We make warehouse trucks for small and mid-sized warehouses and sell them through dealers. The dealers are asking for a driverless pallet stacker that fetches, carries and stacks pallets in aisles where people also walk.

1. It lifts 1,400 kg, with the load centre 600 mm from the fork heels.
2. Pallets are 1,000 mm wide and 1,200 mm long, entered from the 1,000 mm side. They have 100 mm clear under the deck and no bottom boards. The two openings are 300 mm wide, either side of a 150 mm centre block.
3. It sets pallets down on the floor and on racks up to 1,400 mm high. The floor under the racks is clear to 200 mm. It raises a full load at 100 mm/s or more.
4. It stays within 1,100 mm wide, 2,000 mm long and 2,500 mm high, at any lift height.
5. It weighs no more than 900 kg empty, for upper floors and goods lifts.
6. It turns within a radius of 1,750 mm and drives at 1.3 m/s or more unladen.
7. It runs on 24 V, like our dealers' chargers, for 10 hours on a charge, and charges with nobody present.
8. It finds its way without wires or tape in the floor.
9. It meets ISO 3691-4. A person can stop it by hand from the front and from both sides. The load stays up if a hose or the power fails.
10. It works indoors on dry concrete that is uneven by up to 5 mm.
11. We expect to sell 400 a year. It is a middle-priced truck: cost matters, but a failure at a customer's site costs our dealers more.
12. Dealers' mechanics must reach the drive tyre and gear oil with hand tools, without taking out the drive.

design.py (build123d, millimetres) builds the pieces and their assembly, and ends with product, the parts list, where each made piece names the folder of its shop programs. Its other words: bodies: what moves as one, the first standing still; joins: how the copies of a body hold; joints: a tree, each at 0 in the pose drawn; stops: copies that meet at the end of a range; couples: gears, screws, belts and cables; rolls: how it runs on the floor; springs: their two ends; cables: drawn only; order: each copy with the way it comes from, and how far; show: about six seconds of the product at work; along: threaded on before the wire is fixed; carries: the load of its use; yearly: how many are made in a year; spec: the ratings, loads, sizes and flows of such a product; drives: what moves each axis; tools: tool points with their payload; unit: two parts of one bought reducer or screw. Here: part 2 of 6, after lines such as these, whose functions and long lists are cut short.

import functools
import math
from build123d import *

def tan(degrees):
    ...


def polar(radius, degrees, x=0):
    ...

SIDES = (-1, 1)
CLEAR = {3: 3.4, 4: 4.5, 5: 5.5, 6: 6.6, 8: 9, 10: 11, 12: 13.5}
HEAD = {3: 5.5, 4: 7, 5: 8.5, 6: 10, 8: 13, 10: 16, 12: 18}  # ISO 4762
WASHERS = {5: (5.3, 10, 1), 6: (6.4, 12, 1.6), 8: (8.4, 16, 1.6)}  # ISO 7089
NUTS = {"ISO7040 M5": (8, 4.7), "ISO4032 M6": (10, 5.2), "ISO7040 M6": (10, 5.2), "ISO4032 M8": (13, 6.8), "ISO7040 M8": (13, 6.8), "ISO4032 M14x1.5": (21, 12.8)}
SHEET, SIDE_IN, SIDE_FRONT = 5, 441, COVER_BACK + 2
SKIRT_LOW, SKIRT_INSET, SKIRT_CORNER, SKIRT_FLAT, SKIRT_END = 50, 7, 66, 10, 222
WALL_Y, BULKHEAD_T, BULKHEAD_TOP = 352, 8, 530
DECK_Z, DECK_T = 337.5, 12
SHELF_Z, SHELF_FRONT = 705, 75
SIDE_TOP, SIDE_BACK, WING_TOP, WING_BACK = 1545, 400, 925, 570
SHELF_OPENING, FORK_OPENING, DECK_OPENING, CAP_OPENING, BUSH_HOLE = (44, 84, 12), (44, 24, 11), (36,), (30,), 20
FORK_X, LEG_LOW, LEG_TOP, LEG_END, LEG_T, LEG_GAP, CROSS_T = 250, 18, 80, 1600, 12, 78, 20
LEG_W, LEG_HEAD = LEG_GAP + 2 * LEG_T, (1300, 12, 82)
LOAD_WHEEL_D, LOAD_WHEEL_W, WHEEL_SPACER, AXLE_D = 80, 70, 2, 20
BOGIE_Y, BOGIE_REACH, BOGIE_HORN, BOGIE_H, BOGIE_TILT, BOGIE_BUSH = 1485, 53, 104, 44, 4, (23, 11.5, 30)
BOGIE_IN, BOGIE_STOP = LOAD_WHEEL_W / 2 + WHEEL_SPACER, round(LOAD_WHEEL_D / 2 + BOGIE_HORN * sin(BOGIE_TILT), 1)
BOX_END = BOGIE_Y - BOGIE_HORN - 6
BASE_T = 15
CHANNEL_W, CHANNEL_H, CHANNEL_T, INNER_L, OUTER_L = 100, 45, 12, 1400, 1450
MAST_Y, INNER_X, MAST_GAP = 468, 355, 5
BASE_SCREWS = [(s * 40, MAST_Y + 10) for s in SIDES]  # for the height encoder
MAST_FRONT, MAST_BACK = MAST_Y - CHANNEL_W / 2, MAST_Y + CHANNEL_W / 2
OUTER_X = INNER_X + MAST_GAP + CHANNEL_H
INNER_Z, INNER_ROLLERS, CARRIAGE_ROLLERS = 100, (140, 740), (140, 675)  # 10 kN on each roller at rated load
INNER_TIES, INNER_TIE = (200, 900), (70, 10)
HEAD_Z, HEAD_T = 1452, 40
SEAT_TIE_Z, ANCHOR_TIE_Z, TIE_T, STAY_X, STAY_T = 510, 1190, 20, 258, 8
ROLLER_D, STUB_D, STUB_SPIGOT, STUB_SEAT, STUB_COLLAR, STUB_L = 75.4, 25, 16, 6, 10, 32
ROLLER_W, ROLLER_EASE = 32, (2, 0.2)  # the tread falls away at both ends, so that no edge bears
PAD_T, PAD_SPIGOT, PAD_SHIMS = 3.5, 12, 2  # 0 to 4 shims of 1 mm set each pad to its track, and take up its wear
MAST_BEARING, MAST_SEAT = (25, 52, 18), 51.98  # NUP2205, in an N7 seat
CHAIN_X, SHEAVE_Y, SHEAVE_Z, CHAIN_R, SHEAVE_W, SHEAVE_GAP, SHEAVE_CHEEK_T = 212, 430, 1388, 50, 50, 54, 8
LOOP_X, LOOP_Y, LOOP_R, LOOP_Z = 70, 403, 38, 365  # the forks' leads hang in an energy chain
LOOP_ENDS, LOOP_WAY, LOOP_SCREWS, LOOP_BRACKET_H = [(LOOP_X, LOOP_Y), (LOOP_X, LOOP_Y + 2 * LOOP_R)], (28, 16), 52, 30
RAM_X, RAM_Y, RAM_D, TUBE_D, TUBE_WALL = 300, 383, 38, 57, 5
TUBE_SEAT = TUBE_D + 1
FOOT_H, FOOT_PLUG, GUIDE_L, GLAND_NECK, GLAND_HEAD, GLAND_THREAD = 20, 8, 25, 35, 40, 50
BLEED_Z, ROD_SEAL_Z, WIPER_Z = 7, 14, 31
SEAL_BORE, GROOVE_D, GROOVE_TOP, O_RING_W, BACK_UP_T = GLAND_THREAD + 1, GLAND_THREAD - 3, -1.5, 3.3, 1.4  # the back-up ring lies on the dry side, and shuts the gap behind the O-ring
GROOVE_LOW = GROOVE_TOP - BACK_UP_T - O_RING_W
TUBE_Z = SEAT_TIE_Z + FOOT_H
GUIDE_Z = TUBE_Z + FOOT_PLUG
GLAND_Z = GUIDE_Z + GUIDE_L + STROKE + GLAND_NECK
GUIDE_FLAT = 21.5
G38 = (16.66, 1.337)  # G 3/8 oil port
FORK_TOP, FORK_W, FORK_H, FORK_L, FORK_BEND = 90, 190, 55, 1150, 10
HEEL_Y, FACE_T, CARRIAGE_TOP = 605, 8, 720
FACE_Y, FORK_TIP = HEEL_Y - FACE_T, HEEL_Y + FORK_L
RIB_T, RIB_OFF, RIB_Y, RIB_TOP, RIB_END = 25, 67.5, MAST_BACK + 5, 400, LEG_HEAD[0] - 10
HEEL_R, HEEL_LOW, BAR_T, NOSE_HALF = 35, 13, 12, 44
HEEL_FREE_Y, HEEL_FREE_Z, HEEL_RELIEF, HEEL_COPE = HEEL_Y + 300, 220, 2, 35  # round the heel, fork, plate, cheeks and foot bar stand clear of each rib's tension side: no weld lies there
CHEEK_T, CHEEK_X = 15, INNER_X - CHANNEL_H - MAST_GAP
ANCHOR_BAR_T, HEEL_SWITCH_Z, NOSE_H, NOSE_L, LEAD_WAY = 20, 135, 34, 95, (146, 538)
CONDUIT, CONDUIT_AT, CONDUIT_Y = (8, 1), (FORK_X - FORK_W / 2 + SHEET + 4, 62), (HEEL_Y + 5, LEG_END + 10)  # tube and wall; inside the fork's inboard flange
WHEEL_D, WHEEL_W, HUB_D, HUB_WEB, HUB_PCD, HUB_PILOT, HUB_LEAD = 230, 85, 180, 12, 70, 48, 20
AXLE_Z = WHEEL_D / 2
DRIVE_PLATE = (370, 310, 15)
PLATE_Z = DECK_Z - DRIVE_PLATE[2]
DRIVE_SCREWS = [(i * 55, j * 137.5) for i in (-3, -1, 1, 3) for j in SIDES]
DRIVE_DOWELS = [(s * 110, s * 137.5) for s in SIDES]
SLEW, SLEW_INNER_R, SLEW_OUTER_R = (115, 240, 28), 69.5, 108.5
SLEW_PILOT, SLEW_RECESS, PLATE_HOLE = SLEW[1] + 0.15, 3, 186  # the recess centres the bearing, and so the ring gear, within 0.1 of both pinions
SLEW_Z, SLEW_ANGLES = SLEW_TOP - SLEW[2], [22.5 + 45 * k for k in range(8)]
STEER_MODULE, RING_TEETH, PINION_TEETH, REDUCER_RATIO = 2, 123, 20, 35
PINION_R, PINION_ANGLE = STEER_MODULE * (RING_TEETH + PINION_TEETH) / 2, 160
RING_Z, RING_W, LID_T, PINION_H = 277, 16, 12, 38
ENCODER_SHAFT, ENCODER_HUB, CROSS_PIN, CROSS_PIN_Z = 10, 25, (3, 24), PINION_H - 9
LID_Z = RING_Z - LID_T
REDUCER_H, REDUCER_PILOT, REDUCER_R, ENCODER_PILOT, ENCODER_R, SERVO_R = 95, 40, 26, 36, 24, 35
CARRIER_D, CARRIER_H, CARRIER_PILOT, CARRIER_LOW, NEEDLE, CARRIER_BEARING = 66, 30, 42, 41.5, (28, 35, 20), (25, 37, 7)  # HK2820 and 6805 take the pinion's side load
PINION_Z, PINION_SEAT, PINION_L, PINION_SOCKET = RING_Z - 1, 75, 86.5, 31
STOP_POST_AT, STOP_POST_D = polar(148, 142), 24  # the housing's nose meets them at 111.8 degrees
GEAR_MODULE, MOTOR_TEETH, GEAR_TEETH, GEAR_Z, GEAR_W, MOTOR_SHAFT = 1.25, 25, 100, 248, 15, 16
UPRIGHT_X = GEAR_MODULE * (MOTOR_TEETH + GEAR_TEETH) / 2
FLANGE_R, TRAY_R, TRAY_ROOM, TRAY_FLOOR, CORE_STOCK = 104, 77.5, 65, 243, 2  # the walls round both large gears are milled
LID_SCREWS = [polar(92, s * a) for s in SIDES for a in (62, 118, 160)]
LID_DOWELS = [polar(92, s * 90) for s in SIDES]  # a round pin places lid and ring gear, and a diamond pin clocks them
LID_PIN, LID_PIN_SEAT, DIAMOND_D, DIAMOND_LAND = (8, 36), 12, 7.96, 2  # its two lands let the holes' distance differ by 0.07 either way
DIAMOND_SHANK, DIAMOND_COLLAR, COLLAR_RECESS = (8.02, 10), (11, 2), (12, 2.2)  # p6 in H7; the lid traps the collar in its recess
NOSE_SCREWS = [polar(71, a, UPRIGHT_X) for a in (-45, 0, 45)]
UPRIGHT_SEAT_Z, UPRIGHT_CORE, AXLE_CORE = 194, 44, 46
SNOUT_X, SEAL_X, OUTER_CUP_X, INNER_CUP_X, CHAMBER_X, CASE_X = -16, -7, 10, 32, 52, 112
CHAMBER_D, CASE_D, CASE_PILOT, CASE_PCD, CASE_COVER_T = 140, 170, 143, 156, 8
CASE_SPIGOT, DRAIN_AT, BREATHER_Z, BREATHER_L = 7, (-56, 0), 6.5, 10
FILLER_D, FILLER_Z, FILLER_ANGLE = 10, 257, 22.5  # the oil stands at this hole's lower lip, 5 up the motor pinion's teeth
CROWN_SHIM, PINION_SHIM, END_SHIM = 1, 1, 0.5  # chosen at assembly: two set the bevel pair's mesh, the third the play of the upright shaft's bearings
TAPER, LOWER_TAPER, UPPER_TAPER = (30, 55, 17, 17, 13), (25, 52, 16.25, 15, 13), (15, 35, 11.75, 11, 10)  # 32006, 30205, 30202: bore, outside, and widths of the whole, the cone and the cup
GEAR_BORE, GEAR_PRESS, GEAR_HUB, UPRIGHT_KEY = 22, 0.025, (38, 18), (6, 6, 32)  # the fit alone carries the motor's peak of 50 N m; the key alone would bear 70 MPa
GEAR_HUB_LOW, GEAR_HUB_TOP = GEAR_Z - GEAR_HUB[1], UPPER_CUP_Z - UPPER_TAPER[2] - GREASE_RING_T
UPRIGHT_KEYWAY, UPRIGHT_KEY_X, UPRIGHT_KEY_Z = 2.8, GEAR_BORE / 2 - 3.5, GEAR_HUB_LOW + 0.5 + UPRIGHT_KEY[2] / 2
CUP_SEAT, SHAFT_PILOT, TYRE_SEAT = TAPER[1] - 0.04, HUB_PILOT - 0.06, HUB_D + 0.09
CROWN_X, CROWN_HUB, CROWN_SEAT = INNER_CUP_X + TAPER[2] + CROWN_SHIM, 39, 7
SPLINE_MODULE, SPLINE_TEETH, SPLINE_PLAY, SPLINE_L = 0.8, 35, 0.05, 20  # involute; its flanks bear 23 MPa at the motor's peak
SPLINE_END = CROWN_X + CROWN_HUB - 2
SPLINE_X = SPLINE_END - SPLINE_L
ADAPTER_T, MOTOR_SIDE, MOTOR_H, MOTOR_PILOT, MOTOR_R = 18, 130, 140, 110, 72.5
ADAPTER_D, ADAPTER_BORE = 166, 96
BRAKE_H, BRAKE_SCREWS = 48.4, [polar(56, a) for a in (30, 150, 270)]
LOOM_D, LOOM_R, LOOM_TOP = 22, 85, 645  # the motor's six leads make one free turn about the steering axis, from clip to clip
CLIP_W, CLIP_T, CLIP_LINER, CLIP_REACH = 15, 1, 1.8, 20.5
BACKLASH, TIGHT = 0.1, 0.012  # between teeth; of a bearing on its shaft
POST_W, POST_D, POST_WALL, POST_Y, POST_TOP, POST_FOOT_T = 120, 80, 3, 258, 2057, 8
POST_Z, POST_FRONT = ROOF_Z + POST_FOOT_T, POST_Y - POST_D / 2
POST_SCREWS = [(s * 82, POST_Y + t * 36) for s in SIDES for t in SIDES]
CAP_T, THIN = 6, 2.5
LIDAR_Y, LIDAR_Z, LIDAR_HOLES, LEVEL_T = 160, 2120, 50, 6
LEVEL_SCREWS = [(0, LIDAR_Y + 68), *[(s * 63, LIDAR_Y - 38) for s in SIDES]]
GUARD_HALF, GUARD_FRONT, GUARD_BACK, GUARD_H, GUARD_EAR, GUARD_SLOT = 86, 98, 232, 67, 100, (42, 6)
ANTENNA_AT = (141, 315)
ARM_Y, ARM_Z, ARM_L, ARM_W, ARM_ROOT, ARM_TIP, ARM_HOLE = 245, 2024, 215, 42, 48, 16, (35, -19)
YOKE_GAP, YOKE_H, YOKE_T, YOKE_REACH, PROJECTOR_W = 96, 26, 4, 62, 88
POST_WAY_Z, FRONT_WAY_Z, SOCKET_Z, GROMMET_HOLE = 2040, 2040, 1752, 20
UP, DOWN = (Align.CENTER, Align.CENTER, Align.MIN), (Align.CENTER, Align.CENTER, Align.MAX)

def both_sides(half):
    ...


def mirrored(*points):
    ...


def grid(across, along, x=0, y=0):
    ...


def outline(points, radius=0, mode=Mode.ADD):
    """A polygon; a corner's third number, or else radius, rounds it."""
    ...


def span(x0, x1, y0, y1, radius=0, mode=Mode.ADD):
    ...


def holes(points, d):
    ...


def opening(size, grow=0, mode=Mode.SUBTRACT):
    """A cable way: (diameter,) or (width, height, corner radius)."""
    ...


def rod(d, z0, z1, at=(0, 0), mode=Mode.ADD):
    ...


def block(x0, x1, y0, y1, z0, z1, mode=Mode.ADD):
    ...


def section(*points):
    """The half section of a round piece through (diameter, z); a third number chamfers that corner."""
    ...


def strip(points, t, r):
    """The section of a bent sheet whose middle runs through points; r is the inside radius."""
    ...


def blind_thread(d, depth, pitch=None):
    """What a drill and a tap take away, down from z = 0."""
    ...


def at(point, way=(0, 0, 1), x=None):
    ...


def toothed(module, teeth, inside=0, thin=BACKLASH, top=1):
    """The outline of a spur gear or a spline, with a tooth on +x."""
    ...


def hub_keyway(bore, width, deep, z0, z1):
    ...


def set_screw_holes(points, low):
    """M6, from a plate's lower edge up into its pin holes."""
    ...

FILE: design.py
def make_leg_cheek():
    (front, low, top), pivot = LEG_HEAD, (BOGIE_Y, LOAD_WHEEL_D / 2)
    with BuildPart() as cheek:
        with BuildSketch():
            outline([(front, LEG_LOW + 6, 6), (BOX_END, LEG_LOW + 6), (BOX_END + 40, low), (LEG_END, low, 25), (LEG_END, top, 6), (BOX_END + 40, top), (BOX_END, LEG_TOP - 6), (front, LEG_TOP - 6, 6)])
            holes([pivot], AXLE_D)
        extrude(amount=LEG_T)
        set_screw_holes([pivot], low)
    return cheek.part


def make_bogie_plate():
    """Rocks on the middle pin, so that both wheels bear alike."""
    half, axles = BOGIE_H / 2, mirrored((BOGIE_REACH, 0))
    with BuildPart() as plate:
        with BuildSketch():
            outline(both_sides([(BOGIE_REACH + 25, -half), (BOGIE_HORN, -14), (BOGIE_HORN, 0), (BOGIE_REACH + 28, 0, 6), (BOGIE_REACH + 16, half, 10)]))
            holes(axles, AXLE_D)
        extrude(amount=LEG_T)
        with Locations((0, 0, LEG_T)):
            CounterSinkHole(BOGIE_BUSH[0] / 2, BOGIE_BUSH[0] / 2 + 1.5, counter_sink_angle=90)
        set_screw_holes(axles, -half)
    return plate.part


def make_leg_nose():
    """Ties the cheeks, and stops the bogie's other horn."""
    with BuildPart() as plate:
        with BuildSketch():
            span(-LEG_W / 2, LEG_W / 2, BOGIE_STOP, LEG_TOP - 4)
        extrude(amount=LEG_T)
    return plate.part


def make_base_plate():
    with BuildPart() as plate:
        with BuildSketch():
            span(-SIDE_IN, SIDE_IN, WALL_Y, MAST_BACK)
            holes(BASE_SCREWS, 5)
        extrude(amount=BASE_T)
    return plate.part


def make_foot_rib():
    inner = FORK_X + LEG_W / 2
    with BuildPart() as rib:
        with BuildSketch():
            outline([(inner, LEG_LOW), (OUTER_X, LEG_LOW), (SIDE_IN, SKIRT_LOW), (SIDE_IN, LEG_TOP), (inner, LEG_TOP)])
        extrude(amount=CROSS_T)
    return rib.part


def cross_piece(width, inset=0):
    """With the rear foot ribs, these make one beam from mast channel to mast channel."""
    with BuildPart() as rib:
        with BuildSketch():
            span(-width / 2, width / 2, LEG_LOW + inset, LEG_TOP - inset)
        extrude(amount=CROSS_T)
    return rib.part


def make_cross_rib():
    return cross_piece(2 * FORK_X - LEG_W)


def make_leg_filler():
    return cross_piece(LEG_GAP, LEG_T)


def waisted_pin(half):
    """A set screw bears in the waist at each end."""
    d = AXLE_D - 0.02
    waists = [(w, s * (half - LEG_T / 2) + dz) for s in SIDES for w, dz in ((d, -3.25), (d - 2, -3.25), (d - 2, 3.25), (d, 3.25))]
    with BuildPart() as pin:
        revolve(section((0, -half), (d, -half, 1), *waists, (d, half, 1), (0, half)), Axis.Z)
    return pin.part


def make_load_axle():
    return waisted_pin(BOGIE_IN + LEG_T)


def make_bogie_pin():
    return waisted_pin(LEG_W / 2 + LEG_T)


# ---------------------------------------------------------------- mast and rams


def channel():
    with BuildSketch() as face:
        span(-CHANNEL_W / 2, CHANNEL_W / 2, 0, CHANNEL_H)
        span(CHANNEL_T - CHANNEL_W / 2, CHANNEL_W / 2 - CHANNEL_T, CHANNEL_T, CHANNEL_H, mode=Mode.SUBTRACT)
    return face.sketch


def make_outer_channel():
    with BuildPart() as upright:
        extrude(channel(), amount=OUTER_L)
    return upright.part


def stub_seats():
    return [at((0, 0, z - INNER_Z), (0, -1, 0)) for z in INNER_ROLLERS]


def make_inner_channel():
    """The stubs' seats are blind, as the carriage's pads run on the web's other face."""
    with BuildPart() as upright:
        extrude(channel(), amount=INNER_L)
        for place in stub_seats():
            revolve(place * section((0, 0), (STUB_SPIGOT, 0), (STUB_SPIGOT, -STUB_SEAT), (0, -STUB_SEAT - 0.3 * STUB_SPIGOT)), Axis(place), mode=Mode.SUBTRACT)
    return upright.part


def make_carriage_stop():
    with BuildPart() as stop:
        with BuildSketch():
            span(-22, 0, CHANNEL_T + 0.5 - CHANNEL_W / 2, CHANNEL_W / 2 - CHANNEL_T - 0.5)
        extrude(amount=TIE_T)
    return stop.part


def tie_outline(back):
    """A tie runs along the back wall and reaches round each outer channel."""
    tip = OUTER_X - CHANNEL_H
    with BuildSketch() as tie:
        outline(both_sides([(SIDE_IN, WALL_Y), (SIDE_IN, back), (OUTER_X + 14, MAST_BACK - 10), (OUTER_X, MAST_BACK - 10), (OUTER_X, MAST_FRONT), (tip, MAST_FRONT), (tip - 4, MAST_FRONT - 2)]))
    return tie.sketch


def make_seat_tie():
    with BuildPart() as tie:
        with BuildSketch():
            add(tie_outline(MAST_BACK - 30))
            holes(mirrored((RAM_X, RAM_Y)), 30.4)
            span(LOOP_X - 30, LOOP_X + 30, LOOP_Y - 18, MAST_Y, 8, Mode.SUBTRACT)
        extrude(amount=TIE_T)
    return tie.part


def loop_screws(end):
    return [(end[0] + s * LOOP_SCREWS / 2, end[1]) for s in SIDES]


def make_anchor_tie(seat=TUBE_SEAT):
    with BuildPart() as tie:
        with BuildSketch():
            add(tie_outline(SIDE_BACK))
            with Locations(*mirrored((RAM_X, RAM_Y - 20))):  # steadies each cylinder
                SlotCenterToCenter(40, seat, rotation=90, mode=Mode.SUBTRACT)
            holes(mirrored((CHAIN_X, SHEAVE_Y - CHAIN_R)), 15)
            span(LOOP_X - LOOP_WAY[0] / 2, LOOP_X + LOOP_WAY[0] / 2, LOOP_Y - LOOP_WAY[1] / 2, MAST_Y, 4, Mode.SUBTRACT)
            holes(loop_screws(LOOP_ENDS[0]), 5)
        extrude(amount=TIE_T)
    return tie.part


def make_anchor_stay():
    """Takes a chain's pull from the anchor tie down to the ram's seat."""
    with BuildPart() as stay:
        with BuildSketch():
            span(WALL_Y, MAST_FRONT - 8, SEAT_TIE_Z, ANCHOR_TIE_Z - TIE_T)
        extrude(amount=STAY_T)
    return stay.part


def make_inner_tie():
    with BuildPart() as tie:
        with BuildSketch():
            Rectangle(2 * (INNER_X - CHANNEL_H), INNER_TIE[0])
        extrude(amount=INNER_TIE[1])
    return tie.part


def make_mast_head():
    with BuildPart() as head:
        with BuildSketch():
            span(-INNER_X, INNER_X, RAM_Y - 5, MAST_FRONT)
            with Locations(*mirrored((RAM_X, RAM_Y))):
                Circle(29)
            holes(mirrored((RAM_X, RAM_Y)), 25)
        extrude(amount=HEAD_T)
    return head.part


def make_sheave_cheek():
    under, front = HEAD_Z - SHEAVE_Z, MAST_FRONT - SHEAVE_Y
    with BuildPart() as cheek:
        with BuildSketch():
            outline([(front - 36, under), (front - 36, 10, 20), (-22, -32, 20), (32, -32, 25), (32, under - 10, 30), (front + 12, under + HEAD_T - 6), (front, under + HEAD_T - 6), (front, under)])
            holes([(0, 0)], STUB_D)
        extrude(amount=SHEAVE_CHEEK_T)
    return cheek.part


def make_sheave():
    seat, w = MAST_SEAT, MAST_BEARING[2]  # two bearings, side by side
    rim, tread, half = 2 * CHAIN_R + 8, 2 * CHAIN_R - 10, SHEAVE_W / 2
    with BuildPart() as sheave:
        revolve(section((46, -half, 1), (rim, -half, 0.5), (rim, -11.5), (tread, -11.5), (tread, 11.5), (rim, 11.5), (rim, half, 0.5), (seat, half, 1),
                        (seat, w + 2.15), (55, w + 2.15), (55, w), (seat, w), (seat, -w), (46, -w)), Axis.Z)
    return sheave.part


def make_sheave_pin():
    grip, d = SHEAVE_GAP + 2 * SHEAVE_CHEEK_T + 0.2, STUB_D - 0.02
    with BuildPart() as pin:
        revolve(section((0, -4), (31, -4, 0.5), (31, 0), (d, 0), (d, grip), (23.9, grip), (23.9, grip + 1.3), (d, grip + 1.3), (d, grip + 5, 1), (0, grip + 5)), Axis.Z)
    return pin.part


def make_sheave_spacer():
    h = SHEAVE_GAP / 2 - MAST_BEARING[2] - 0.1
    with BuildPart() as spacer:
        revolve(section((STUB_D + 0.2, 0), (32, 0, 0.3), (32, h, 0.3), (STUB_D + 0.2, h)), Axis.Z)
    return spacer.part


def make_roller_stub():
    """The spigot places it; a 5 mm fillet round the collar carries the roller."""
    end, d, spigot = STUB_COLLAR + MAST_BEARING[2], STUB_D + TIGHT, STUB_SEAT - 1
    with BuildPart() as stub:
        revolve(section((0, -spigot), (STUB_SPIGOT - 0.1, -spigot, 1), (STUB_SPIGOT - 0.1, 0), (36, 0), (36, STUB_COLLAR, 2), (d, STUB_COLLAR), (d, end), (23.9, end), (23.9, end + 1.3),
                        (d, end + 1.3), (d, STUB_L, 0.5), (PAD_SPIGOT, STUB_L, 0.5), (PAD_SPIGOT, STUB_L - 14), (0, STUB_L - 14)), Axis.Z)
    return stub.part


def make_thrust_pad():
    with BuildPart() as pad:
        revolve(section((0, -12), (PAD_SPIGOT + 0.08, -12, 0.5), (PAD_SPIGOT + 0.08, 0), (22, 0), (22, PAD_T, 1), (0, PAD_T)), Axis.Z)
    return pad.part


def make_mast_roller():
    seat, w, (run, fall) = MAST_SEAT, MAST_BEARING[2], ROLLER_EASE
    low, high, rim = (w - ROLLER_W) / 2, (w + ROLLER_W) / 2, ROLLER_D - 2 * fall
    with BuildPart() as roller:
        revolve(section((46, low), (rim, low), (ROLLER_D, low + run), (ROLLER_D, high - run), (rim, high), (seat, high, 0.7), (seat, w + 2.15), (55, w + 2.15), (55, w), (seat, w), (seat, 0), (46, 0)), Axis.Z)
    return roller.part


def make_cylinder_tube():
    bore, top, t = TUBE_D - 2 * TUBE_WALL, GLAND_Z - TUBE_Z, GLAND_THREAD
    with BuildPart() as tube:
        revolve(section((bore, 0), (TUBE_D, 0), (TUBE_D, top), (SEAL_BORE, top, 0.7), (SEAL_BORE, top - 8), (t, top - 8), (t, top - 33), (t + 0.4, top - 33), (t + 0.4, top - 37), (bore, top - 37)), Axis.Z)
    return tube.part


def make_cylinder_foot():
    plug, under = TUBE_D - 2 * TUBE_WALL - 0.2, -TIE_T - 0.2
    with BuildPart() as foot:
        revolve(section((G38[0], -30), (30, -30, 1), (30, under - 1.6), (28.6, under - 1.6), (28.6, under), (30, under), (30, 0), (TUBE_D, 0, 0.5), (TUBE_D, FOOT_H), (plug, FOOT_H),
                        (plug, FOOT_H + FOOT_PLUG, 1), (34, FOOT_H + FOOT_PLUG), (34, FOOT_H + 4), (15.25, FOOT_H + 4), (15.25, -15), (G38[0], -15)), Axis.Z)
    return foot.part


def spanner_holes():
    return [at((s * 30, 0, WIPER_Z - 4.5), (s, 0, 0)) for s in SIDES]


BLEED = at((0, 30, BLEED_Z), (0, 1, 0))  # lets the air out from under the rod seal


def make_gland():
    d, bore, t, land = RAM_D, RAM_D + 0.3, GLAND_THREAD, SEAL_BORE - 0.1
    with BuildPart() as gland:
        revolve(section((d + 4, -GLAND_NECK, 0.5), (t - 3.5, -GLAND_NECK), (t - 3.5, -30), (t, -30, 1), (t, -12), (t - 2.5, -12), (t - 2.5, -8),
                        (land, GROOVE_LOW - 1), (land, GROOVE_LOW), (GROOVE_D, GROOVE_LOW), (GROOVE_D, GROOVE_TOP), (land, GROOVE_TOP), (land, 0),
                        (60, 0, 0.5), (60, GLAND_HEAD, 1.5), (d + 3, GLAND_HEAD), (d + 3, WIPER_Z + 5), (d + 8, WIPER_Z + 5), (d + 8, WIPER_Z), (bore, WIPER_Z),
                        (bore, ROD_SEAL_Z + 8), (d + 10, ROD_SEAL_Z + 8), (d + 10, ROD_SEAL_Z), (bore, ROD_SEAL_Z), (bore, -5), (d + 4, -5)), Axis.Z)
        with Locations(BLEED):
            rod(8, -20, 0, mode=Mode.SUBTRACT)
        for place in spanner_holes():
            revolve(place * section((0, 0), (5, 0), (5, -5), (0, -6.5)), Axis(place), mode=Mode.SUBTRACT)
    return gland.part


def make_ram():
    """From the guide's shoulder at z = 0 up to the mast head."""
    d, top = RAM_D - 0.06, HEAD_Z - GUIDE_Z - GUIDE_L
    with BuildPart() as ram:
        revolve(section((0, 2 - GUIDE_L), (24, 2 - GUIDE_L, 1), (24, -4), (21.5, -4), (21.5, 0), (d, 0, 1), (d, top, 1.5), (24.8, top), (24.8, top + HEAD_T, 1), (0, top + HEAD_T)), Axis.Z)
        with Locations((0, 0, top + HEAD_T)):
            add(blind_thread(10, 20), mode=Mode.SUBTRACT)
    return ram.part


def make_ram_guide():
    d = TUBE_D - 2 * TUBE_WALL - 0.3
    with BuildPart() as guide:
        revolve(section((24, 0), (d, 0, 1), (d, GUIDE_L, 1), (24, GUIDE_L)), Axis.Z)
        for s in SIDES:  # the oil passes these spanner flats
            block(-d, d, s * GUIDE_FLAT, s * d, 0, GUIDE_L, Mode.SUBTRACT)
    return guide.part


# ---------------------------------------------------------------- carriage and forks


def make_fork():
    low, wall = FORK_TOP - FORK_H, FORK_W / 2 - SHEET / 2
    flat, start, end = FORK_W / 2 - SHEET - FORK_BEND, FACE_Y + HEEL_R - 5, FORK_TIP - NOSE_L
    with BuildPart() as fork:
        with BuildSketch(Plane.XZ.offset(-start)):
            strip([(-wall, low), (-wall, FORK_TOP - SHEET / 2), (wall, FORK_TOP - SHEET / 2), (wall, low)], SHEET, FORK_BEND)
        extrude(amount=start - end)
        with BuildSketch(Plane.YZ):
            outline([(end - 120, low), (end, low), (end, low + 16)])
        extrude(amount=FORK_W, both=True, mode=Mode.SUBTRACT)
        with BuildSketch(Plane.XY.offset(FORK_TOP - SHEET)):
            outline(both_sides([(flat - 3, end), (flat - 3, end + 30), (NOSE_HALF - 2, FORK_TIP, 15)]))
        extrude(amount=SHEET)
    return fork.part


def make_fork_rib():
    """One plate round the heel. Its top rises to the fork, and the welds begin, where the load's moment has fallen by two fifths."""
    low, under = FORK_TOP - FORK_H, FORK_TOP - SHEET
    free = under - HEEL_RELIEF
    with BuildPart() as rib:
        with BuildSketch():
            outline([(RIB_Y, HEEL_LOW, 25), (HEEL_FREE_Y + 30, HEEL_LOW), (RIB_END - 200, low), (RIB_END, under - 14), (RIB_END, under), (HEEL_FREE_Y, under), (HEEL_FREE_Y - 20, free), (FACE_Y, free, HEEL_R),
                     (FACE_Y, RIB_TOP), (RIB_Y + 20, RIB_TOP), (RIB_Y, RIB_TOP - 160)])
        extrude(amount=RIB_T)
    return rib.part


def rib_places():
    return [s * FORK_X + t * RIB_OFF for s in SIDES for t in SIDES]


def make_fork_nose():
    """It widens to the fork's full width, and so leads the fork past a pallet's blocks."""
    with BuildPart() as nose:
        with BuildSketch():
            strip(both_sides([(FORK_W / 2 - SHEET / 2, 5.2 - NOSE_L), (NOSE_HALF, -SHEET / 2)]), SHEET, 15)
        extrude(amount=NOSE_H)
        with Locations(at((0, 0, NOSE_H / 2), (0, 1, 0))):
            Cylinder(9, SHEET, align=DOWN, mode=Mode.SUBTRACT)
    return nose.part


def make_lead_conduit():
    d, wall = CONDUIT
    length = CONDUIT_Y[1] - CONDUIT_Y[0]
    with BuildPart() as conduit:
        with BuildSketch():
            Circle(d / 2)
            Circle(d / 2 - wall, mode=Mode.SUBTRACT)
        extrude(amount=length)
    return conduit.part


def make_carriage_plate():
    half, (inner, outer), gap = FORK_X + FORK_W / 2, rib_places()[2:], RIB_T / 2 + 4
    with BuildPart() as plate:
        with BuildSketch():
            outline(both_sides([(inner - gap, FORK_TOP, 5), (inner - gap, HEEL_FREE_Z, 4), (inner + gap, HEEL_FREE_Z, 4), (inner + gap, FORK_TOP, 5), (outer - gap, FORK_TOP, 5), (outer - gap, HEEL_FREE_Z, 4),
                                (half, HEEL_FREE_Z, 10), (half, CARRIAGE_TOP, 30)]))
            span(-240, 240, RIB_TOP + 70, CARRIAGE_TOP - 60, 30, Mode.SUBTRACT)
            span(-120, 120, FORK_TOP + 90, RIB_TOP - 60, 30, Mode.SUBTRACT)
            holes(mirrored((FORK_X, HEEL_SWITCH_Z)), 18)
        extrude(amount=FACE_T)
    return plate.part


def make_carriage_cheek():
    front, cope, (low, high) = MAST_Y - 32, FACE_Y - HEEL_COPE, CARRIAGE_ROLLERS
    with BuildPart() as cheek:
        with BuildSketch():
            outline([(cope, INNER_Z), (cope, HEEL_FREE_Z - 50, 60), (FACE_Y, HEEL_FREE_Z), (FACE_Y, CARRIAGE_TOP), (MAST_Y + 20, CARRIAGE_TOP, 15), (front, high + 30, 25), (front, high - 40, 25),
                     (front + 22, high - 110, 60), (front + 22, low + 110, 60), (front, low + 40, 25), (front, INNER_Z, 15)])
            holes([(MAST_Y, z) for z in CARRIAGE_ROLLERS], STUB_SPIGOT)
        extrude(amount=CHEEK_T)
    return cheek.part


def make_anchor_bar():
    half, y = CHEEK_X - CHEEK_T, SHEAVE_Y + CHAIN_R
    with BuildPart() as bar:
        with BuildSketch():
            span(-half, half, y - 22, FACE_Y)
            holes(mirrored((CHAIN_X, y)), 15)
            holes([(0, y + 2)], 6)
            with Locations(LOOP_ENDS[1]):
                RectangleRounded(*LOOP_WAY, 4, mode=Mode.SUBTRACT)
            holes(loop_screws(LOOP_ENDS[1]), 5)
            holes(mirrored(LEAD_WAY), BUSH_HOLE)
        extrude(amount=ANCHOR_BAR_T)
    return bar.part


def make_carriage_foot_bar():
    """Leads the inner ribs' thrust out to the cheeks; its bay clears the height encoder and the energy chain."""
    half = CHEEK_X - CHEEK_T
    with BuildPart() as bar:
        with BuildSketch():
            outline(both_sides([(half, FACE_Y - HEEL_COPE), (half, MAST_Y + 7), (130, MAST_Y + 7, 15), (100, MAST_BACK, 15)]))
            for x in rib_places()[1:3]:
                span(x - RIB_T / 2 - 0.25, x + RIB_T / 2 + 0.25, RIB_Y, FACE_Y, mode=Mode.SUBTRACT)
            holes(mirrored(LEAD_WAY), BUSH_HOLE)
        extrude(amount=BAR_T)
    return bar.part


def make_carriage_top_bar():
    with BuildPart() as bar:
        with BuildSketch():
            span(CHEEK_T - CHEEK_X, CHEEK_X - CHEEK_T, RIB_Y - 10, FACE_Y)
        extrude(amount=BAR_T)
    return bar.part


# ---------------------------------------------------------------- drive unit

ON_AXLE = at((0, 0, AXLE_Z), (1, 0, 0), (0, 0, 1))  # a piece's z runs along the wheel's axle, its x points up
FILLER = at((*polar(TRAY_R, FILLER_ANGLE, UPRIGHT_X), FILLER_Z), (*polar(1, FILLER_ANGLE), 0))
BREATHER = at((ADAPTER_D / 2, 0, BREATHER_Z), (1, 0, 0), (0, 1, 0))


def ring_of(d, count, start=0):
    return [polar(d / 2, start + 360 * k / count) for k in range(count)]


def turntable(rim=0):
    """The plan of the gear housing's top and of its lid."""
    with BuildSketch() as plan:
        Circle(FLANGE_R + rim)
        with Locations((UPRIGHT_X, 0)):
            Circle(TRAY_R + rim)
        fillet([v for v in plan.vertices() if abs(v.Y) > 1], 15)
    return plan.sketch


def housing_body():
    """The casting's outside, with stock on the three faces that are machined. It parts at y = 0."""
    stock = 5
    top = LID_Z + stock
    with BuildPart() as body:
        revolve(section((0, TRAY_FLOOR - 9), (60, TRAY_FLOOR - 4), (2 * FLANGE_R - 8, LID_Z - 15), (2 * FLANGE_R, LID_Z - 11), (2 * FLANGE_R, top), (0, top)), Axis.Z)
        revolve(Pos(UPRIGHT_X, 0) * section((0, TRAY_FLOOR - 10), (2 * TRAY_R - 24, TRAY_FLOOR - 10), (2 * TRAY_R, TRAY_FLOOR + 2), (2 * TRAY_R, top), (0, top)), Axis((UPRIGHT_X, 0, 0), (0, 0, 1)))
        with BuildSketch(Plane.YZ):  # draft under the tray
            outline([(0, TRAY_FLOOR - 9), *both_sides([(120, TRAY_FLOOR - 6), (120, top)])])
        extrude(amount=200, both=True, mode=Mode.INTERSECT)
        with BuildSketch(Plane.XY.offset(AXLE_Z + 45)):  # the neck
            with Locations((UPRIGHT_X, 0)):
                Ellipse(32, 52)
        extrude(amount=TRAY_FLOOR - AXLE_Z - 45)
        revolve(ON_AXLE * section((0, SNOUT_X - stock), (76, SNOUT_X - stock), (84, 34), (96, 39), (CASE_D - 12, 46.5), (CASE_D, 52), (CASE_D, CASE_X + stock), (0, CASE_X + stock)), Axis((0, 0, AXLE_Z), (1, 0, 0)))
        fillet(body.faces().filter_by(GeomType.EXTRUSION).edges().filter_by(lambda e: e.center().Z > TRAY_FLOOR - 15), 4)
    return body.part


def housing_core(prints):
    """The room that the core leaves: gear tray, upright passage, crown wheel chamber and snout."""
    floor, chamber = CHAMBER_X + CORE_STOCK, CHAMBER_D - 2 * CORE_STOCK
    with BuildPart() as core:
        revolve(ON_AXLE * section((0, SNOUT_X - prints), (AXLE_CORE, SNOUT_X - prints), (AXLE_CORE, floor), (chamber, floor), (chamber, CASE_X + prints), (0, CASE_X + prints)), Axis((0, 0, AXLE_Z), (1, 0, 0)))
        fillet([e for e in core.edges().filter_by(GeomType.CIRCLE) if abs(e.arc_center.X - floor) < 0.1 and e.radius > AXLE_CORE], 3)
        rod(2 * (TRAY_ROOM - CORE_STOCK), TRAY_FLOOR, LID_Z + prints, (UPRIGHT_X, 0))
        rod(50, TRAY_FLOOR, LID_Z + prints)
        fillet(core.edges().filter_by_position(Axis.Z, TRAY_FLOOR, TRAY_FLOOR), 3)
        rod(UPRIGHT_CORE, AXLE_Z + 50, TRAY_FLOOR, (UPRIGHT_X, 0))
    return core.part


def make_gear_housing():
    with BuildPart() as housing:
        add(housing_body())
        add(housing_core(6), mode=Mode.SUBTRACT)
        split(bisect_by=Plane.XY.offset(LID_Z), keep=Keep.BOTTOM)
        rod(2 * TRAY_ROOM, GEAR_Z - 2, LID_Z, (UPRIGHT_X, 0), Mode.SUBTRACT)
        rod(LOWER_TAPER[1], UPRIGHT_SEAT_Z - PINION_SHIM, TRAY_FLOOR + 1, (UPRIGHT_X, 0), Mode.SUBTRACT)
        with Locations(ON_AXLE):
            for d, x0, x1 in ((90, SNOUT_X - 6, SNOUT_X), (CASE_D + 20, CASE_X, CASE_X + 6), (62, SNOUT_X, SEAL_X), (CUP_SEAT, SEAL_X, OUTER_CUP_X), (CUP_SEAT, INNER_CUP_X, CHAMBER_X + 1),
                              (CHAMBER_D, CHAMBER_X, CASE_X), (CASE_PILOT, CASE_X - CASE_SPIGOT - 1, CASE_X)):
                rod(d, x0, x1, mode=Mode.SUBTRACT)
            with Locations((0, 0, CASE_X)):
                Cone(CASE_PILOT / 2, CASE_PILOT / 2 + 1, 1, align=DOWN, mode=Mode.SUBTRACT)  # leads the O-ring in
            with Locations(*[(*p, CASE_X) for p in ring_of(CASE_PCD, 6, 30)]):
                add(blind_thread(6, 14), mode=Mode.SUBTRACT)
        for d, points in ((8, LID_SCREWS + LID_DOWELS), (6, NOSE_SCREWS)):
            for p in points:
                rod(d, TRAY_FLOOR - 10, LID_Z, p, Mode.SUBTRACT)
        rod(COLLAR_RECESS[0], LID_Z - COLLAR_RECESS[1], LID_Z, LID_DOWELS[1], Mode.SUBTRACT)
        with Locations(FILLER):
            rod(FILLER_D, TRAY_ROOM - TRAY_R - 1, 1, mode=Mode.SUBTRACT)
    return housing.part


def make_housing_lid():
    with BuildPart() as lid:
        with BuildSketch():
            add(turntable())
            holes([(0, 0)], 48)
            holes([(UPRIGHT_X, 0)], UPPER_TAPER[1])  # the ring gear closes it, and backs the cup
            holes(LID_SCREWS, CLEAR[8])
            holes(NOSE_SCREWS, CLEAR[6])
            holes(LID_DOWELS, 8)
        extrude(amount=LID_T)
        with Locations((UPRIGHT_X, 0, LID_T)):
            Cone(UPPER_TAPER[1] / 2, UPPER_TAPER[1] / 2 + 0.3, 0.3, align=DOWN, mode=Mode.SUBTRACT)
    return lid.part


def make_housing_cover():
    spigot, groove = CASE_PILOT - 0.08, CASE_PILOT - 4
    with BuildPart() as cover:
        revolve(section((0, -CASE_SPIGOT), (spigot, -CASE_SPIGOT, 0.7), (spigot, -5.2), (groove, -5.2), (groove, -1.8), (spigot, -1.8), (spigot, 0), (CASE_D, 0), (CASE_D, CASE_COVER_T, 1.5), (0, CASE_COVER_T)), Axis.Z)
        with Locations(DRAIN_AT):
            Hole(6)
        with Locations(*ring_of(CASE_PCD, 6, 30)):
            Hole(CLEAR[6] / 2)
    return cover.part


def make_ring_gear():
    land = SLEW_Z - RING_Z
    with BuildPart() as gear:
        revolve(section((48, 0), (230, 0), (230, RING_W), (164, RING_W), (164, land), (SLEW[0] - 0.03, land), (SLEW[0] - 0.03, land + 4, 0.7), (48, land + 4)), Axis.Z)
        with Locations(*[polar(SLEW_INNER_R, a) for a in SLEW_ANGLES], *LID_DOWELS):
            Hole(4)
        with Locations(*[(*p, RING_W) for p in LID_SCREWS]):
            CounterBoreHole(CLEAR[8] / 2, 7, 8.5)
        extrude(toothed(STEER_MODULE, RING_TEETH, 220), amount=RING_W)
    return gear.part

def make_motor_adapter():
    with BuildPart() as adapter:
        revolve(section((ADAPTER_BORE, -4), (SLEW[0] - 0.03, -4, 0.7), (SLEW[0] - 0.03, 0), (ADAPTER_D, 0, 0.5), (ADAPTER_D, ADAPTER_T, 1), (MOTOR_PILOT + 0.03, ADAPTER_T, 0.7),
                        (MOTOR_PILOT + 0.03, ADAPTER_T - 6), (ADAPTER_BORE, ADAPTER_T - 6)), Axis.Z)
        with Locations(BREATHER):
            rod(8, -BREATHER_L, 0, mode=Mode.SUBTRACT)
            rod(7, -ADAPTER_D / 2, 0, mode=Mode.SUBTRACT)
        with Locations(*[(*polar(SLEW_INNER_R, a), ADAPTER_T) for a in SLEW_ANGLES]):
            CounterBoreHole(CLEAR[8] / 2, 7, 8.5)
        with Locations(*ring_of(2 * MOTOR_R, 4, 45)):
            Hole(4)
    return adapter.part


def pinion_place(s):
    """Under the reducer (1) or the encoder (-1); x points away from the steering axis."""
    return Location((*polar(PINION_R, s * PINION_ANGLE), 0), s * PINION_ANGLE)


def reducer_screws():
    return [tuple((pinion_place(1) * Pos(p)).position)[:2] for p in ring_of(2 * REDUCER_R, 4, 45)]


def encoder_screws():
    return [tuple((pinion_place(-1) * Pos(p)).position)[:2] for p in ring_of(2 * ENCODER_R, 3)]


def stop_posts():
    return [(STOP_POST_AT[0], s * STOP_POST_AT[1]) for s in SIDES]


def make_drive_plate():
    with BuildPart() as plate:
        with BuildSketch():
            RectangleRounded(*DRIVE_PLATE[:2], 6)
            holes([(0, 0)], PLATE_HOLE)
            holes(DRIVE_SCREWS, 12)
            holes(stop_posts(), 14)
            holes([polar(SLEW_OUTER_R, a) for a in SLEW_ANGLES] + [NOSE_SCREWS[1]], 8)
            holes(DRIVE_DOWELS, 10)
            holes([polar(PINION_R, PINION_ANGLE)], CARRIER_PILOT)
            holes([polar(PINION_R, -PINION_ANGLE)], ENCODER_PILOT)
            holes(reducer_screws(), CLEAR[5])
            holes(encoder_screws(), CLEAR[4])
        extrude(amount=DRIVE_PLATE[2])
        revolve(section((0, 0), (SLEW_PILOT + 1, 0), (SLEW_PILOT, 0.5), (SLEW_PILOT, SLEW_RECESS), (0, SLEW_RECESS)), Axis.Z, mode=Mode.SUBTRACT)
    return plate.part


def make_stop_post():
    with BuildPart() as post:
        revolve(section((0, LID_Z - PLATE_Z), (STOP_POST_D, LID_Z - PLATE_Z, 1), (STOP_POST_D, 0, 0.5), (11.8, 0), (11.8, 2.5), (14, 2.5), (14, DRIVE_PLATE[2], 1), (0, DRIVE_PLATE[2])), Axis.Z)
        with Locations(at((0, 0, -38), (0, 1, 0))):  # for a tommy bar
            Cylinder(3, STOP_POST_D, mode=Mode.SUBTRACT)
    return post.part


def make_pinion_carrier():
    """Stands in the drive plate, and reaches down to just above the pinion's teeth."""
    snout, seat, cup = CARRIER_PILOT - 0.03, PINION_Z + PINION_SEAT - DECK_Z, NEEDLE[1] - 0.03
    with BuildPart() as carrier:
        revolve(section((cup, -CARRIER_LOW, 0.5), (snout, -CARRIER_LOW, 1), (snout, 0), (CARRIER_D, 0, 0.5), (CARRIER_D, CARRIER_H, 1), (REDUCER_PILOT, CARRIER_H, 0.5), (REDUCER_PILOT, CARRIER_H - 4),
                        (CARRIER_BEARING[1] - 0.02, CARRIER_H - 4, 0.5), (CARRIER_BEARING[1] - 0.02, seat), (33.5, seat), (33.5, NEEDLE[2] + 1.5 - CARRIER_LOW), (cup, NEEDLE[2] + 1.5 - CARRIER_LOW)), Axis.Z)
        with Locations(*ring_of(2 * REDUCER_R, 4, 45)):
            Hole(CLEAR[5] / 2)
    return carrier.part


def make_steering_pinion():
    """Cut on its own shaft, whose keyed top takes only torque from the reducer."""
    track, seat, groove, socket_low = NEEDLE[0] - 0.01, CARRIER_BEARING[0] + TIGHT, PINION_SEAT + CARRIER_BEARING[2], PINION_L - PINION_SOCKET
    with BuildPart() as pinion:
        revolve(section((20, 0), (track, 0), (track, PINION_SEAT, 0.3), (seat, PINION_SEAT), (seat, groove), (23.9, groove), (23.9, groove + 1.3), (seat, groove + 1.3), (seat, PINION_L, 0.5),
                        (14, PINION_L), (14, socket_low), (20, socket_low)), Axis.Z)
        hub_keyway(14, 5, 2.3, socket_low, PINION_L)
        extrude(toothed(STEER_MODULE, PINION_TEETH, 24), amount=RING_W + 2)
    return pinion.part


def cross_hole(z):
    with Locations(at((0, 0, z), (1, 0, 0))):
        Cylinder(CROSS_PIN[0] / 2, ENCODER_HUB + 1, mode=Mode.SUBTRACT)


def make_encoder_pinion():
    """A spring pin through hub and shaft drives the encoder, and keeps the pinion up."""
    with BuildPart() as pinion:
        extrude(toothed(STEER_MODULE, PINION_TEETH, 20), amount=RING_W + 2)
        revolve(section((ENCODER_SHAFT, 0), (ENCODER_HUB, 0), (ENCODER_HUB, PINION_H, 1), (ENCODER_SHAFT, PINION_H, 0.5)), Axis.Z)
        cross_hole(CROSS_PIN_Z)
    return pinion.part


def make_motor_pinion():
    with BuildPart() as pinion:
        extrude(toothed(GEAR_MODULE, MOTOR_TEETH), amount=GEAR_W + 1)
        Hole(MOTOR_SHAFT / 2)
        hub_keyway(MOTOR_SHAFT, 5, 2.3, 0, GEAR_W + 1)
    return pinion.part


def make_first_gear():
    """Pressed on over its key; the hub stands between the spacer and the upper cone."""
    low, top = GEAR_HUB_LOW - GEAR_Z, GEAR_HUB_TOP - GEAR_Z
    with BuildPart() as gear:
        revolve(section((GEAR_BORE, low, 1), (GEAR_HUB[0], low, 1), (GEAR_HUB[0], 0, 2), (100, 0), (100, GEAR_W), (32, GEAR_W), (32, top), (GEAR_BORE, top)), Axis.Z)
        hub_keyway(GEAR_BORE, UPRIGHT_KEY[0], UPRIGHT_KEYWAY, low, top)
        extrude(toothed(GEAR_MODULE, GEAR_TEETH, 90), amount=GEAR_W)
    return gear.part


def make_gear_spacer():
    h = GEAR_HUB_LOW - UPRIGHT_SEAT_Z - LOWER_TAPER[2]
    with BuildPart() as spacer:
        revolve(section((25.2, 0), (32, 0, 0.3), (32, h, 0.3), (25.2, h)), Axis.Z)
    return spacer.part


def make_cone_spacer():
    """Picked by its length to give the wheel's bearings their preload, so that the nut clamps crown wheel, shim and both cones solid."""
    bore, h = TAPER[0] + 0.2, INNER_CUP_X - OUTER_CUP_X
    with BuildPart() as spacer:
        revolve(section((bore, 0), (38, 0, 0.3), (38, h, 0.3), (bore, h)), Axis.Z)
    return spacer.part


def make_wheel_shaft():
    """z is the distance along the axle from the wheel's middle. The bearings' seat runs on to centre the crown wheel; the hob runs out in the waist beyond it."""
    face, end, seat = HUB_WEB - WHEEL_W / 2, CROWN_X + CROWN_HUB, CROWN_X + CROWN_SEAT
    waist = SPLINE_MODULE * (SPLINE_TEETH - 2.5) - 0.2
    with BuildPart() as shaft:
        revolve(section((0, face - 10), (SHAFT_PILOT, face - 10, 1), (SHAFT_PILOT, face), (92, face, 0.5), (92, face + 12, 1), (40, face + 12), (40, SEAL_X, 1), (TAPER[0] + TIGHT, SEAL_X), (TAPER[0] + TIGHT, seat),
                        (waist, seat + 2), (waist, SPLINE_END), (17.5, SPLINE_END), (17.5, end + 1), (20, end + 1), (20, end + 12, 1), (0, end + 12)), Axis.Z)
        with Locations(*ring_of(HUB_PCD, 6)):
            Hole(5)
        extrude(Pos(0, 0, SPLINE_X) * toothed(SPLINE_MODULE, SPLINE_TEETH, 20, SPLINE_PLAY), amount=SPLINE_L)
    return shaft.part


def make_wheel_hub():
    half = WHEEL_W / 2
    with BuildPart() as hub:
        revolve(section((HUB_PILOT, -half, 1), (HUB_D - 0.4, -half, 1), (HUB_D - 0.4, HUB_LEAD - 3 - half), (TYRE_SEAT, HUB_LEAD - half), (TYRE_SEAT, half, 2), (HUB_D - 18, half, 1), (HUB_D - 22, HUB_WEB - half + 6), (HUB_D - 34, HUB_WEB - half), (HUB_PILOT, HUB_WEB - half, 1)), Axis.Z)
        with Locations(*ring_of(HUB_PCD, 6)):
            Hole(CLEAR[10] / 2)
    return hub.part


def make_loom_bracket():
    """Lies under two of the brake's screws, and carries the clip that steers with the motor."""
    x, y = BRAKE_SCREWS[0]
    with BuildPart() as bracket:
        with BuildSketch():
            outline(both_sides([(x + 11, y - 11), (x + 11, y + 11), (14, LOOM_R + 10)]), 6)
            holes(BRAKE_SCREWS[:2], CLEAR[6])
            holes([(0, LOOM_R - CLIP_REACH)], 6)
        extrude(amount=SHEET)
    return bracket.part


def make_loom_hanger():
    """Welded under the shelf, for the clip that stands still."""
    screw = LOOM_TOP - CLIP_REACH
    with BuildPart() as hanger:
        with BuildSketch():
            outline(both_sides([(14, screw - 12, 6), (25, SHELF_Z - SHEET)]))
            holes([(0, screw)], 6)
        extrude(amount=SHEET)
    return hanger.part


# ---------------------------------------------------------------- sensor post: one weldment


def post_holes():
    """Place and diameter: cable ways at both sides and in front, and the pendant's socket."""
    return [*[(at((s * POST_W / 2, 10, POST_WAY_Z - POST_Z), (s, 0, 0)), GROMMET_HOLE) for s in SIDES], (at((30, -POST_D / 2, FRONT_WAY_Z - POST_Z), (0, -1, 0)), GROMMET_HOLE),
            (at((POST_W / 2, 0, SOCKET_Z - POST_Z), (1, 0, 0)), 16)]


def make_post():
    with BuildPart() as post:
        with BuildSketch():
            RectangleRounded(POST_W, POST_D, 2 * POST_WALL)
            RectangleRounded(POST_W - 2 * POST_WALL, POST_D - 2 * POST_WALL, POST_WALL, mode=Mode.SUBTRACT)
        extrude(amount=POST_TOP - POST_Z)
        for place, d in post_holes():
            with Locations(place):
                Cylinder(d / 2, 3 * POST_WALL, mode=Mode.SUBTRACT)
    return post.part


def make_post_foot():
    with BuildPart() as foot:
        with BuildSketch():
            with Locations((0, POST_Y)):
                RectangleRounded(POST_W + 76, POST_D + 28, 10)
                RectangleRounded(POST_W - 24, POST_D - 24, 15, mode=Mode.SUBTRACT)
            holes(POST_SCREWS, CLEAR[8])
        extrude(amount=POST_FOOT_T)
    return foot.part


def make_post_cap():
    x, y = ANTENNA_AT
    with BuildPart() as cap:
        with BuildSketch():
            outline(both_sides([(GUARD_HALF + 1, GUARD_FRONT - 1, 6), (GUARD_HALF + 1, y - 30, 10), (x + 28, y - 26, 20), (x + 28, y + 26, 20)]))
            holes(LEVEL_SCREWS, 6)
            holes(mirrored(ANTENNA_AT), 12.5)
            with Locations((0, POST_Y)):
                opening(CAP_OPENING)
        extrude(amount=CAP_T)
    return cap.part


def make_lidar_guard():
    x, y = GUARD_HALF - THIN / 2, GUARD_FRONT + THIN / 2
    with BuildPart() as guard:
        with BuildSketch():
            strip([(-x, GUARD_BACK), (-x, y), (x, y), (x, GUARD_BACK)], THIN, THIN)
        extrude(amount=GUARD_EAR)
        with BuildSketch(Plane.YZ):
            outline([(GUARD_FRONT, 0), (GUARD_BACK, 0), (GUARD_BACK, GUARD_EAR - 22, 5), (GUARD_FRONT + 16, GUARD_EAR, 4), (GUARD_FRONT + 12, GUARD_H), (GUARD_FRONT, GUARD_H)])
        extrude(amount=GUARD_HALF, both=True, mode=Mode.INTERSECT)
        with BuildSketch(Plane.XZ.offset(-y)):
            with Locations((0, GUARD_H / 2)):
                SlotOverall(*GUARD_SLOT, rotation=90)
        extrude(amount=THIN, both=True, mode=Mode.SUBTRACT)
    return guard.part


def make_levelling_plate():
    with BuildPart() as plate:
        with BuildSketch():
            outline(both_sides([(75, LIDAR_Y - 50), (75, LIDAR_Y - 25), (50, LIDAR_Y + 50), (12, LIDAR_Y + 80)]), 6)
            holes(LEVEL_SCREWS, CLEAR[6])
            holes(grid(LIDAR_HOLES, LIDAR_HOLES, 0, LIDAR_Y), CLEAR[5])
        extrude(amount=LEVEL_T)
    return plate.part


def make_lamp_arm():
    y = ARM_W / 2 - THIN / 2
    with BuildPart() as arm:
        with BuildSketch(Plane.YZ):
            strip([(-y, -ARM_ROOT), (-y, -THIN / 2), (y, -THIN / 2), (y, -ARM_ROOT)], THIN, THIN)
        extrude(amount=ARM_L)
        with BuildSketch(Plane.XZ):
            outline([(0, -ARM_ROOT), (ARM_L, -ARM_TIP), (ARM_L, -ARM_ROOT)])
            with Locations(ARM_HOLE):
                Circle(4)
        extrude(amount=ARM_W, both=True, mode=Mode.SUBTRACT)
    return arm.part


def make_lamp_yoke():
    y = (YOKE_GAP + YOKE_T) / 2
    with BuildPart() as yoke:
        with BuildSketch():
            strip([(YOKE_REACH + YOKE_H / 2, -y), (YOKE_T / 2, -y), (YOKE_T / 2, y), (YOKE_REACH + YOKE_H / 2, y)], YOKE_T, YOKE_T)
        extrude(amount=YOKE_H / 2, both=True)
        with BuildSketch(Plane.XZ):
            SlotCenterToCenter(2 * YOKE_REACH, YOKE_H)
            holes([(YOKE_REACH, 0)], CLEAR[6])
        extrude(amount=YOKE_GAP, both=True, mode=Mode.INTERSECT)
    return yoke.part


# ---------------------------------------------------------------- standard parts


def socket(across, top, deep):
    with BuildSketch(Plane.XY.offset(top)) as hexagon:
        RegularPolygon(across / 2, 6, major_radius=False)
    extrude(hexagon.sketch, amount=-deep, mode=Mode.SUBTRACT)


def hexagon(across, z0, z1):
    with BuildSketch(Plane.XY.offset(z0)) as face:
        RegularPolygon(across / 2, 6, major_radius=False)
    extrude(face.sketch, amount=z1 - z0)


@functools.cache
def standard(name):
    """A screw, nut, washer, dowel or threaded rod, by its standard and size."""
    kind, size = name.split()
    d, length = [*map(float, size.lstrip("M").split("x")), 0][:2]
    shank = [(0, -length), (d, -length, min(0.6, 0.12 * d))]
    with BuildPart() as part:
        if kind == "ISO4762":
            revolve(section(*shank, (d, 0), (HEAD[d], 0), (HEAD[d], d, 0.1 * d), (0, d)), Axis.Z)
            socket(0.8 * d, d, 0.55 * d)
        elif kind == "ISO7380":
            head = {5: 9.5, 6: 10.5, 8: 14}[d]
            revolve(section(*shank, (d, 0), (head, 0), (head, 0.08 * d), (0.9 * head, 0.22 * d), (0.7 * head, 0.42 * d), (0.42 * head, 0.55 * d), (0, 0.55 * d)), Axis.Z)
            socket(0.6 * d, 0.55 * d, 0.35 * d)
        elif kind == "ISO10642":
            revolve(section(*shank, (d, -0.62 * d), (2.24 * d, 0), (0, 0)), Axis.Z)
            socket(0.65 * d, 0, 0.4 * d)
        elif kind in ("ISO4026", "ROD"):
            revolve(section(*shank, (d, 0), (0, 0)), Axis.Z)
            if kind == "ISO4026":
                socket(d / 2, 0, d / 2)
        elif kind == "ISO2338":
            revolve(section((0, 0), (d, 0, 0.1 * d), (d, length, 0.1 * d), (0, length)), Axis.Z)
        elif kind == "ISO7089":
            bore, across, high = WASHERS[d]
            revolve(section((bore, 0), (across, 0), (across, high), (bore, high)), Axis.Z)
        else:
            across, high = NUTS[name]
            hexagon(across, 0, high)
            revolve(section((d, 0), (across, 0), (1.2 * across, 0.06 * across), (1.2 * across, high - 0.06 * across), (across, high), (d, high)), Axis.Z, mode=Mode.INTERSECT)
            if kind == "ISO7040":
                revolve(section((d, high), (0.94 * across, high), (0.8 * across, high + 0.3 * d), (d, high + 0.3 * d)), Axis.Z)
    return part.part


def make_ring(bore, across, high):
    with BuildPart() as ring:
        revolve(section((bore, 0), (across, 0), (across, high), (bore, high)), Axis.Z)
    return ring.part


def ball_row(bore, across, wide, play=0):
    """Where a bearing's rings part: the balls are drawn with the outer ring, and run in the inner ring's track."""
    d = bore + 0.32 * (across - bore) + play
    return [(d, 0), (d, 0.3 * wide), (d - 0.12 * (across - bore), 0.5 * wide), (d, 0.7 * wide), (d, wide)]


def roller_row(bore, across, wide, play=0):
    """The same for cylindrical rollers between two ribs."""
    d, track = bore + 0.36 * (across - bore) + play, bore + 0.24 * (across - bore) + play
    return [(d, 0), (d, 0.2 * wide + play / 2), (track, 0.2 * wide + play / 2), (track, 0.8 * wide - play / 2), (d, 0.8 * wide - play / 2), (d, wide)]


def make_inner_ring(bore, across, wide, row=ball_row):
    with BuildPart() as ring:
        revolve(section((bore, 0, 0.5), *row(bore, across, wide), (bore, wide, 0.5)), Axis.Z)
    return ring.part


def make_outer_ring(bore, across, wide, row=ball_row):
    with BuildPart() as ring:
        revolve(section((across, 0, 0.5), (across, wide, 0.5), *row(bore, across, wide, 0.1)[::-1]), Axis.Z)
    return ring.part


def make_circlip(groove, t, width):
    """DIN 471 on a shaft; with a negative width, DIN 472 in a bore."""
    r = groove / 2
    lugs = mirrored((0.08 * groove + 0.6 * abs(width), -math.sqrt((r + 0.85 * width) ** 2 - (0.08 * groove + 0.6 * abs(width)) ** 2)))
    with BuildPart() as clip:
        with BuildSketch():
            rims = [((0, 0.2 * width), r + 0.8 * width), ((0, 0), r)][::1 if width > 0 else -1]
            for (middle, radius), mode in zip(rims, (Mode.ADD, Mode.SUBTRACT)):
                with Locations(middle):
                    Circle(radius, mode=mode)
            with Locations(*lugs):
                Circle(0.62 * abs(width))
            holes(lugs, 0.6 * abs(width))
            span(-0.08 * groove, 0.08 * groove, -groove, 0, mode=Mode.SUBTRACT)
        extrude(amount=t)
    return clip.part


def make_diamond_pin():
    """Its shank is round, and is pressed in up to the collar; its head bears on two lands, on the x axis."""
    (d, length), (shank, low), (collar, thick) = LID_PIN, DIAMOND_SHANK, DIAMOND_COLLAR
    high = low + thick
    x, y = math.sqrt(DIAMOND_D ** 2 - DIAMOND_LAND ** 2) / 2, DIAMOND_LAND / 2
    with BuildPart() as pin:
        revolve(section((0, 0), (shank, 0, 0.1 * d), (shank, low), (collar, low), (collar, high), (DIAMOND_D, high), (DIAMOND_D, length, 0.1 * d), (0, length)), Axis.Z)
        with BuildSketch(Plane.XY.offset(high)) as reliefs:
            for s in SIDES:
                outline([(0, s * (y + x * tan(30))), *both_sides([(x + 1, s * (y - tan(30))), (x + 1, s * d)])])
        extrude(reliefs.sketch, amount=length - high, mode=Mode.SUBTRACT)
    return pin.part


def make_key(width, high, length):
    with BuildPart() as key:
        with BuildSketch():
            SlotOverall(length, width)
        extrude(amount=high)
    return key.part


def make_o_ring(bore, cord):
    with BuildPart() as ring:
        Torus((bore + cord) / 2, cord / 2)
    return ring.part


def make_back_up_ring():
    """Scarf-cut at 30 degrees, so that it opens over the gland's land."""
    with BuildPart() as ring:
        add(make_ring(GROOVE_D, SEAL_BORE, BACK_UP_T))
        with Locations(Location((SEAL_BORE / 2, 0, BACK_UP_T / 2), (30, 0, 0))):
            Box(10, 10, 0.1, mode=Mode.SUBTRACT)
    return ring.part
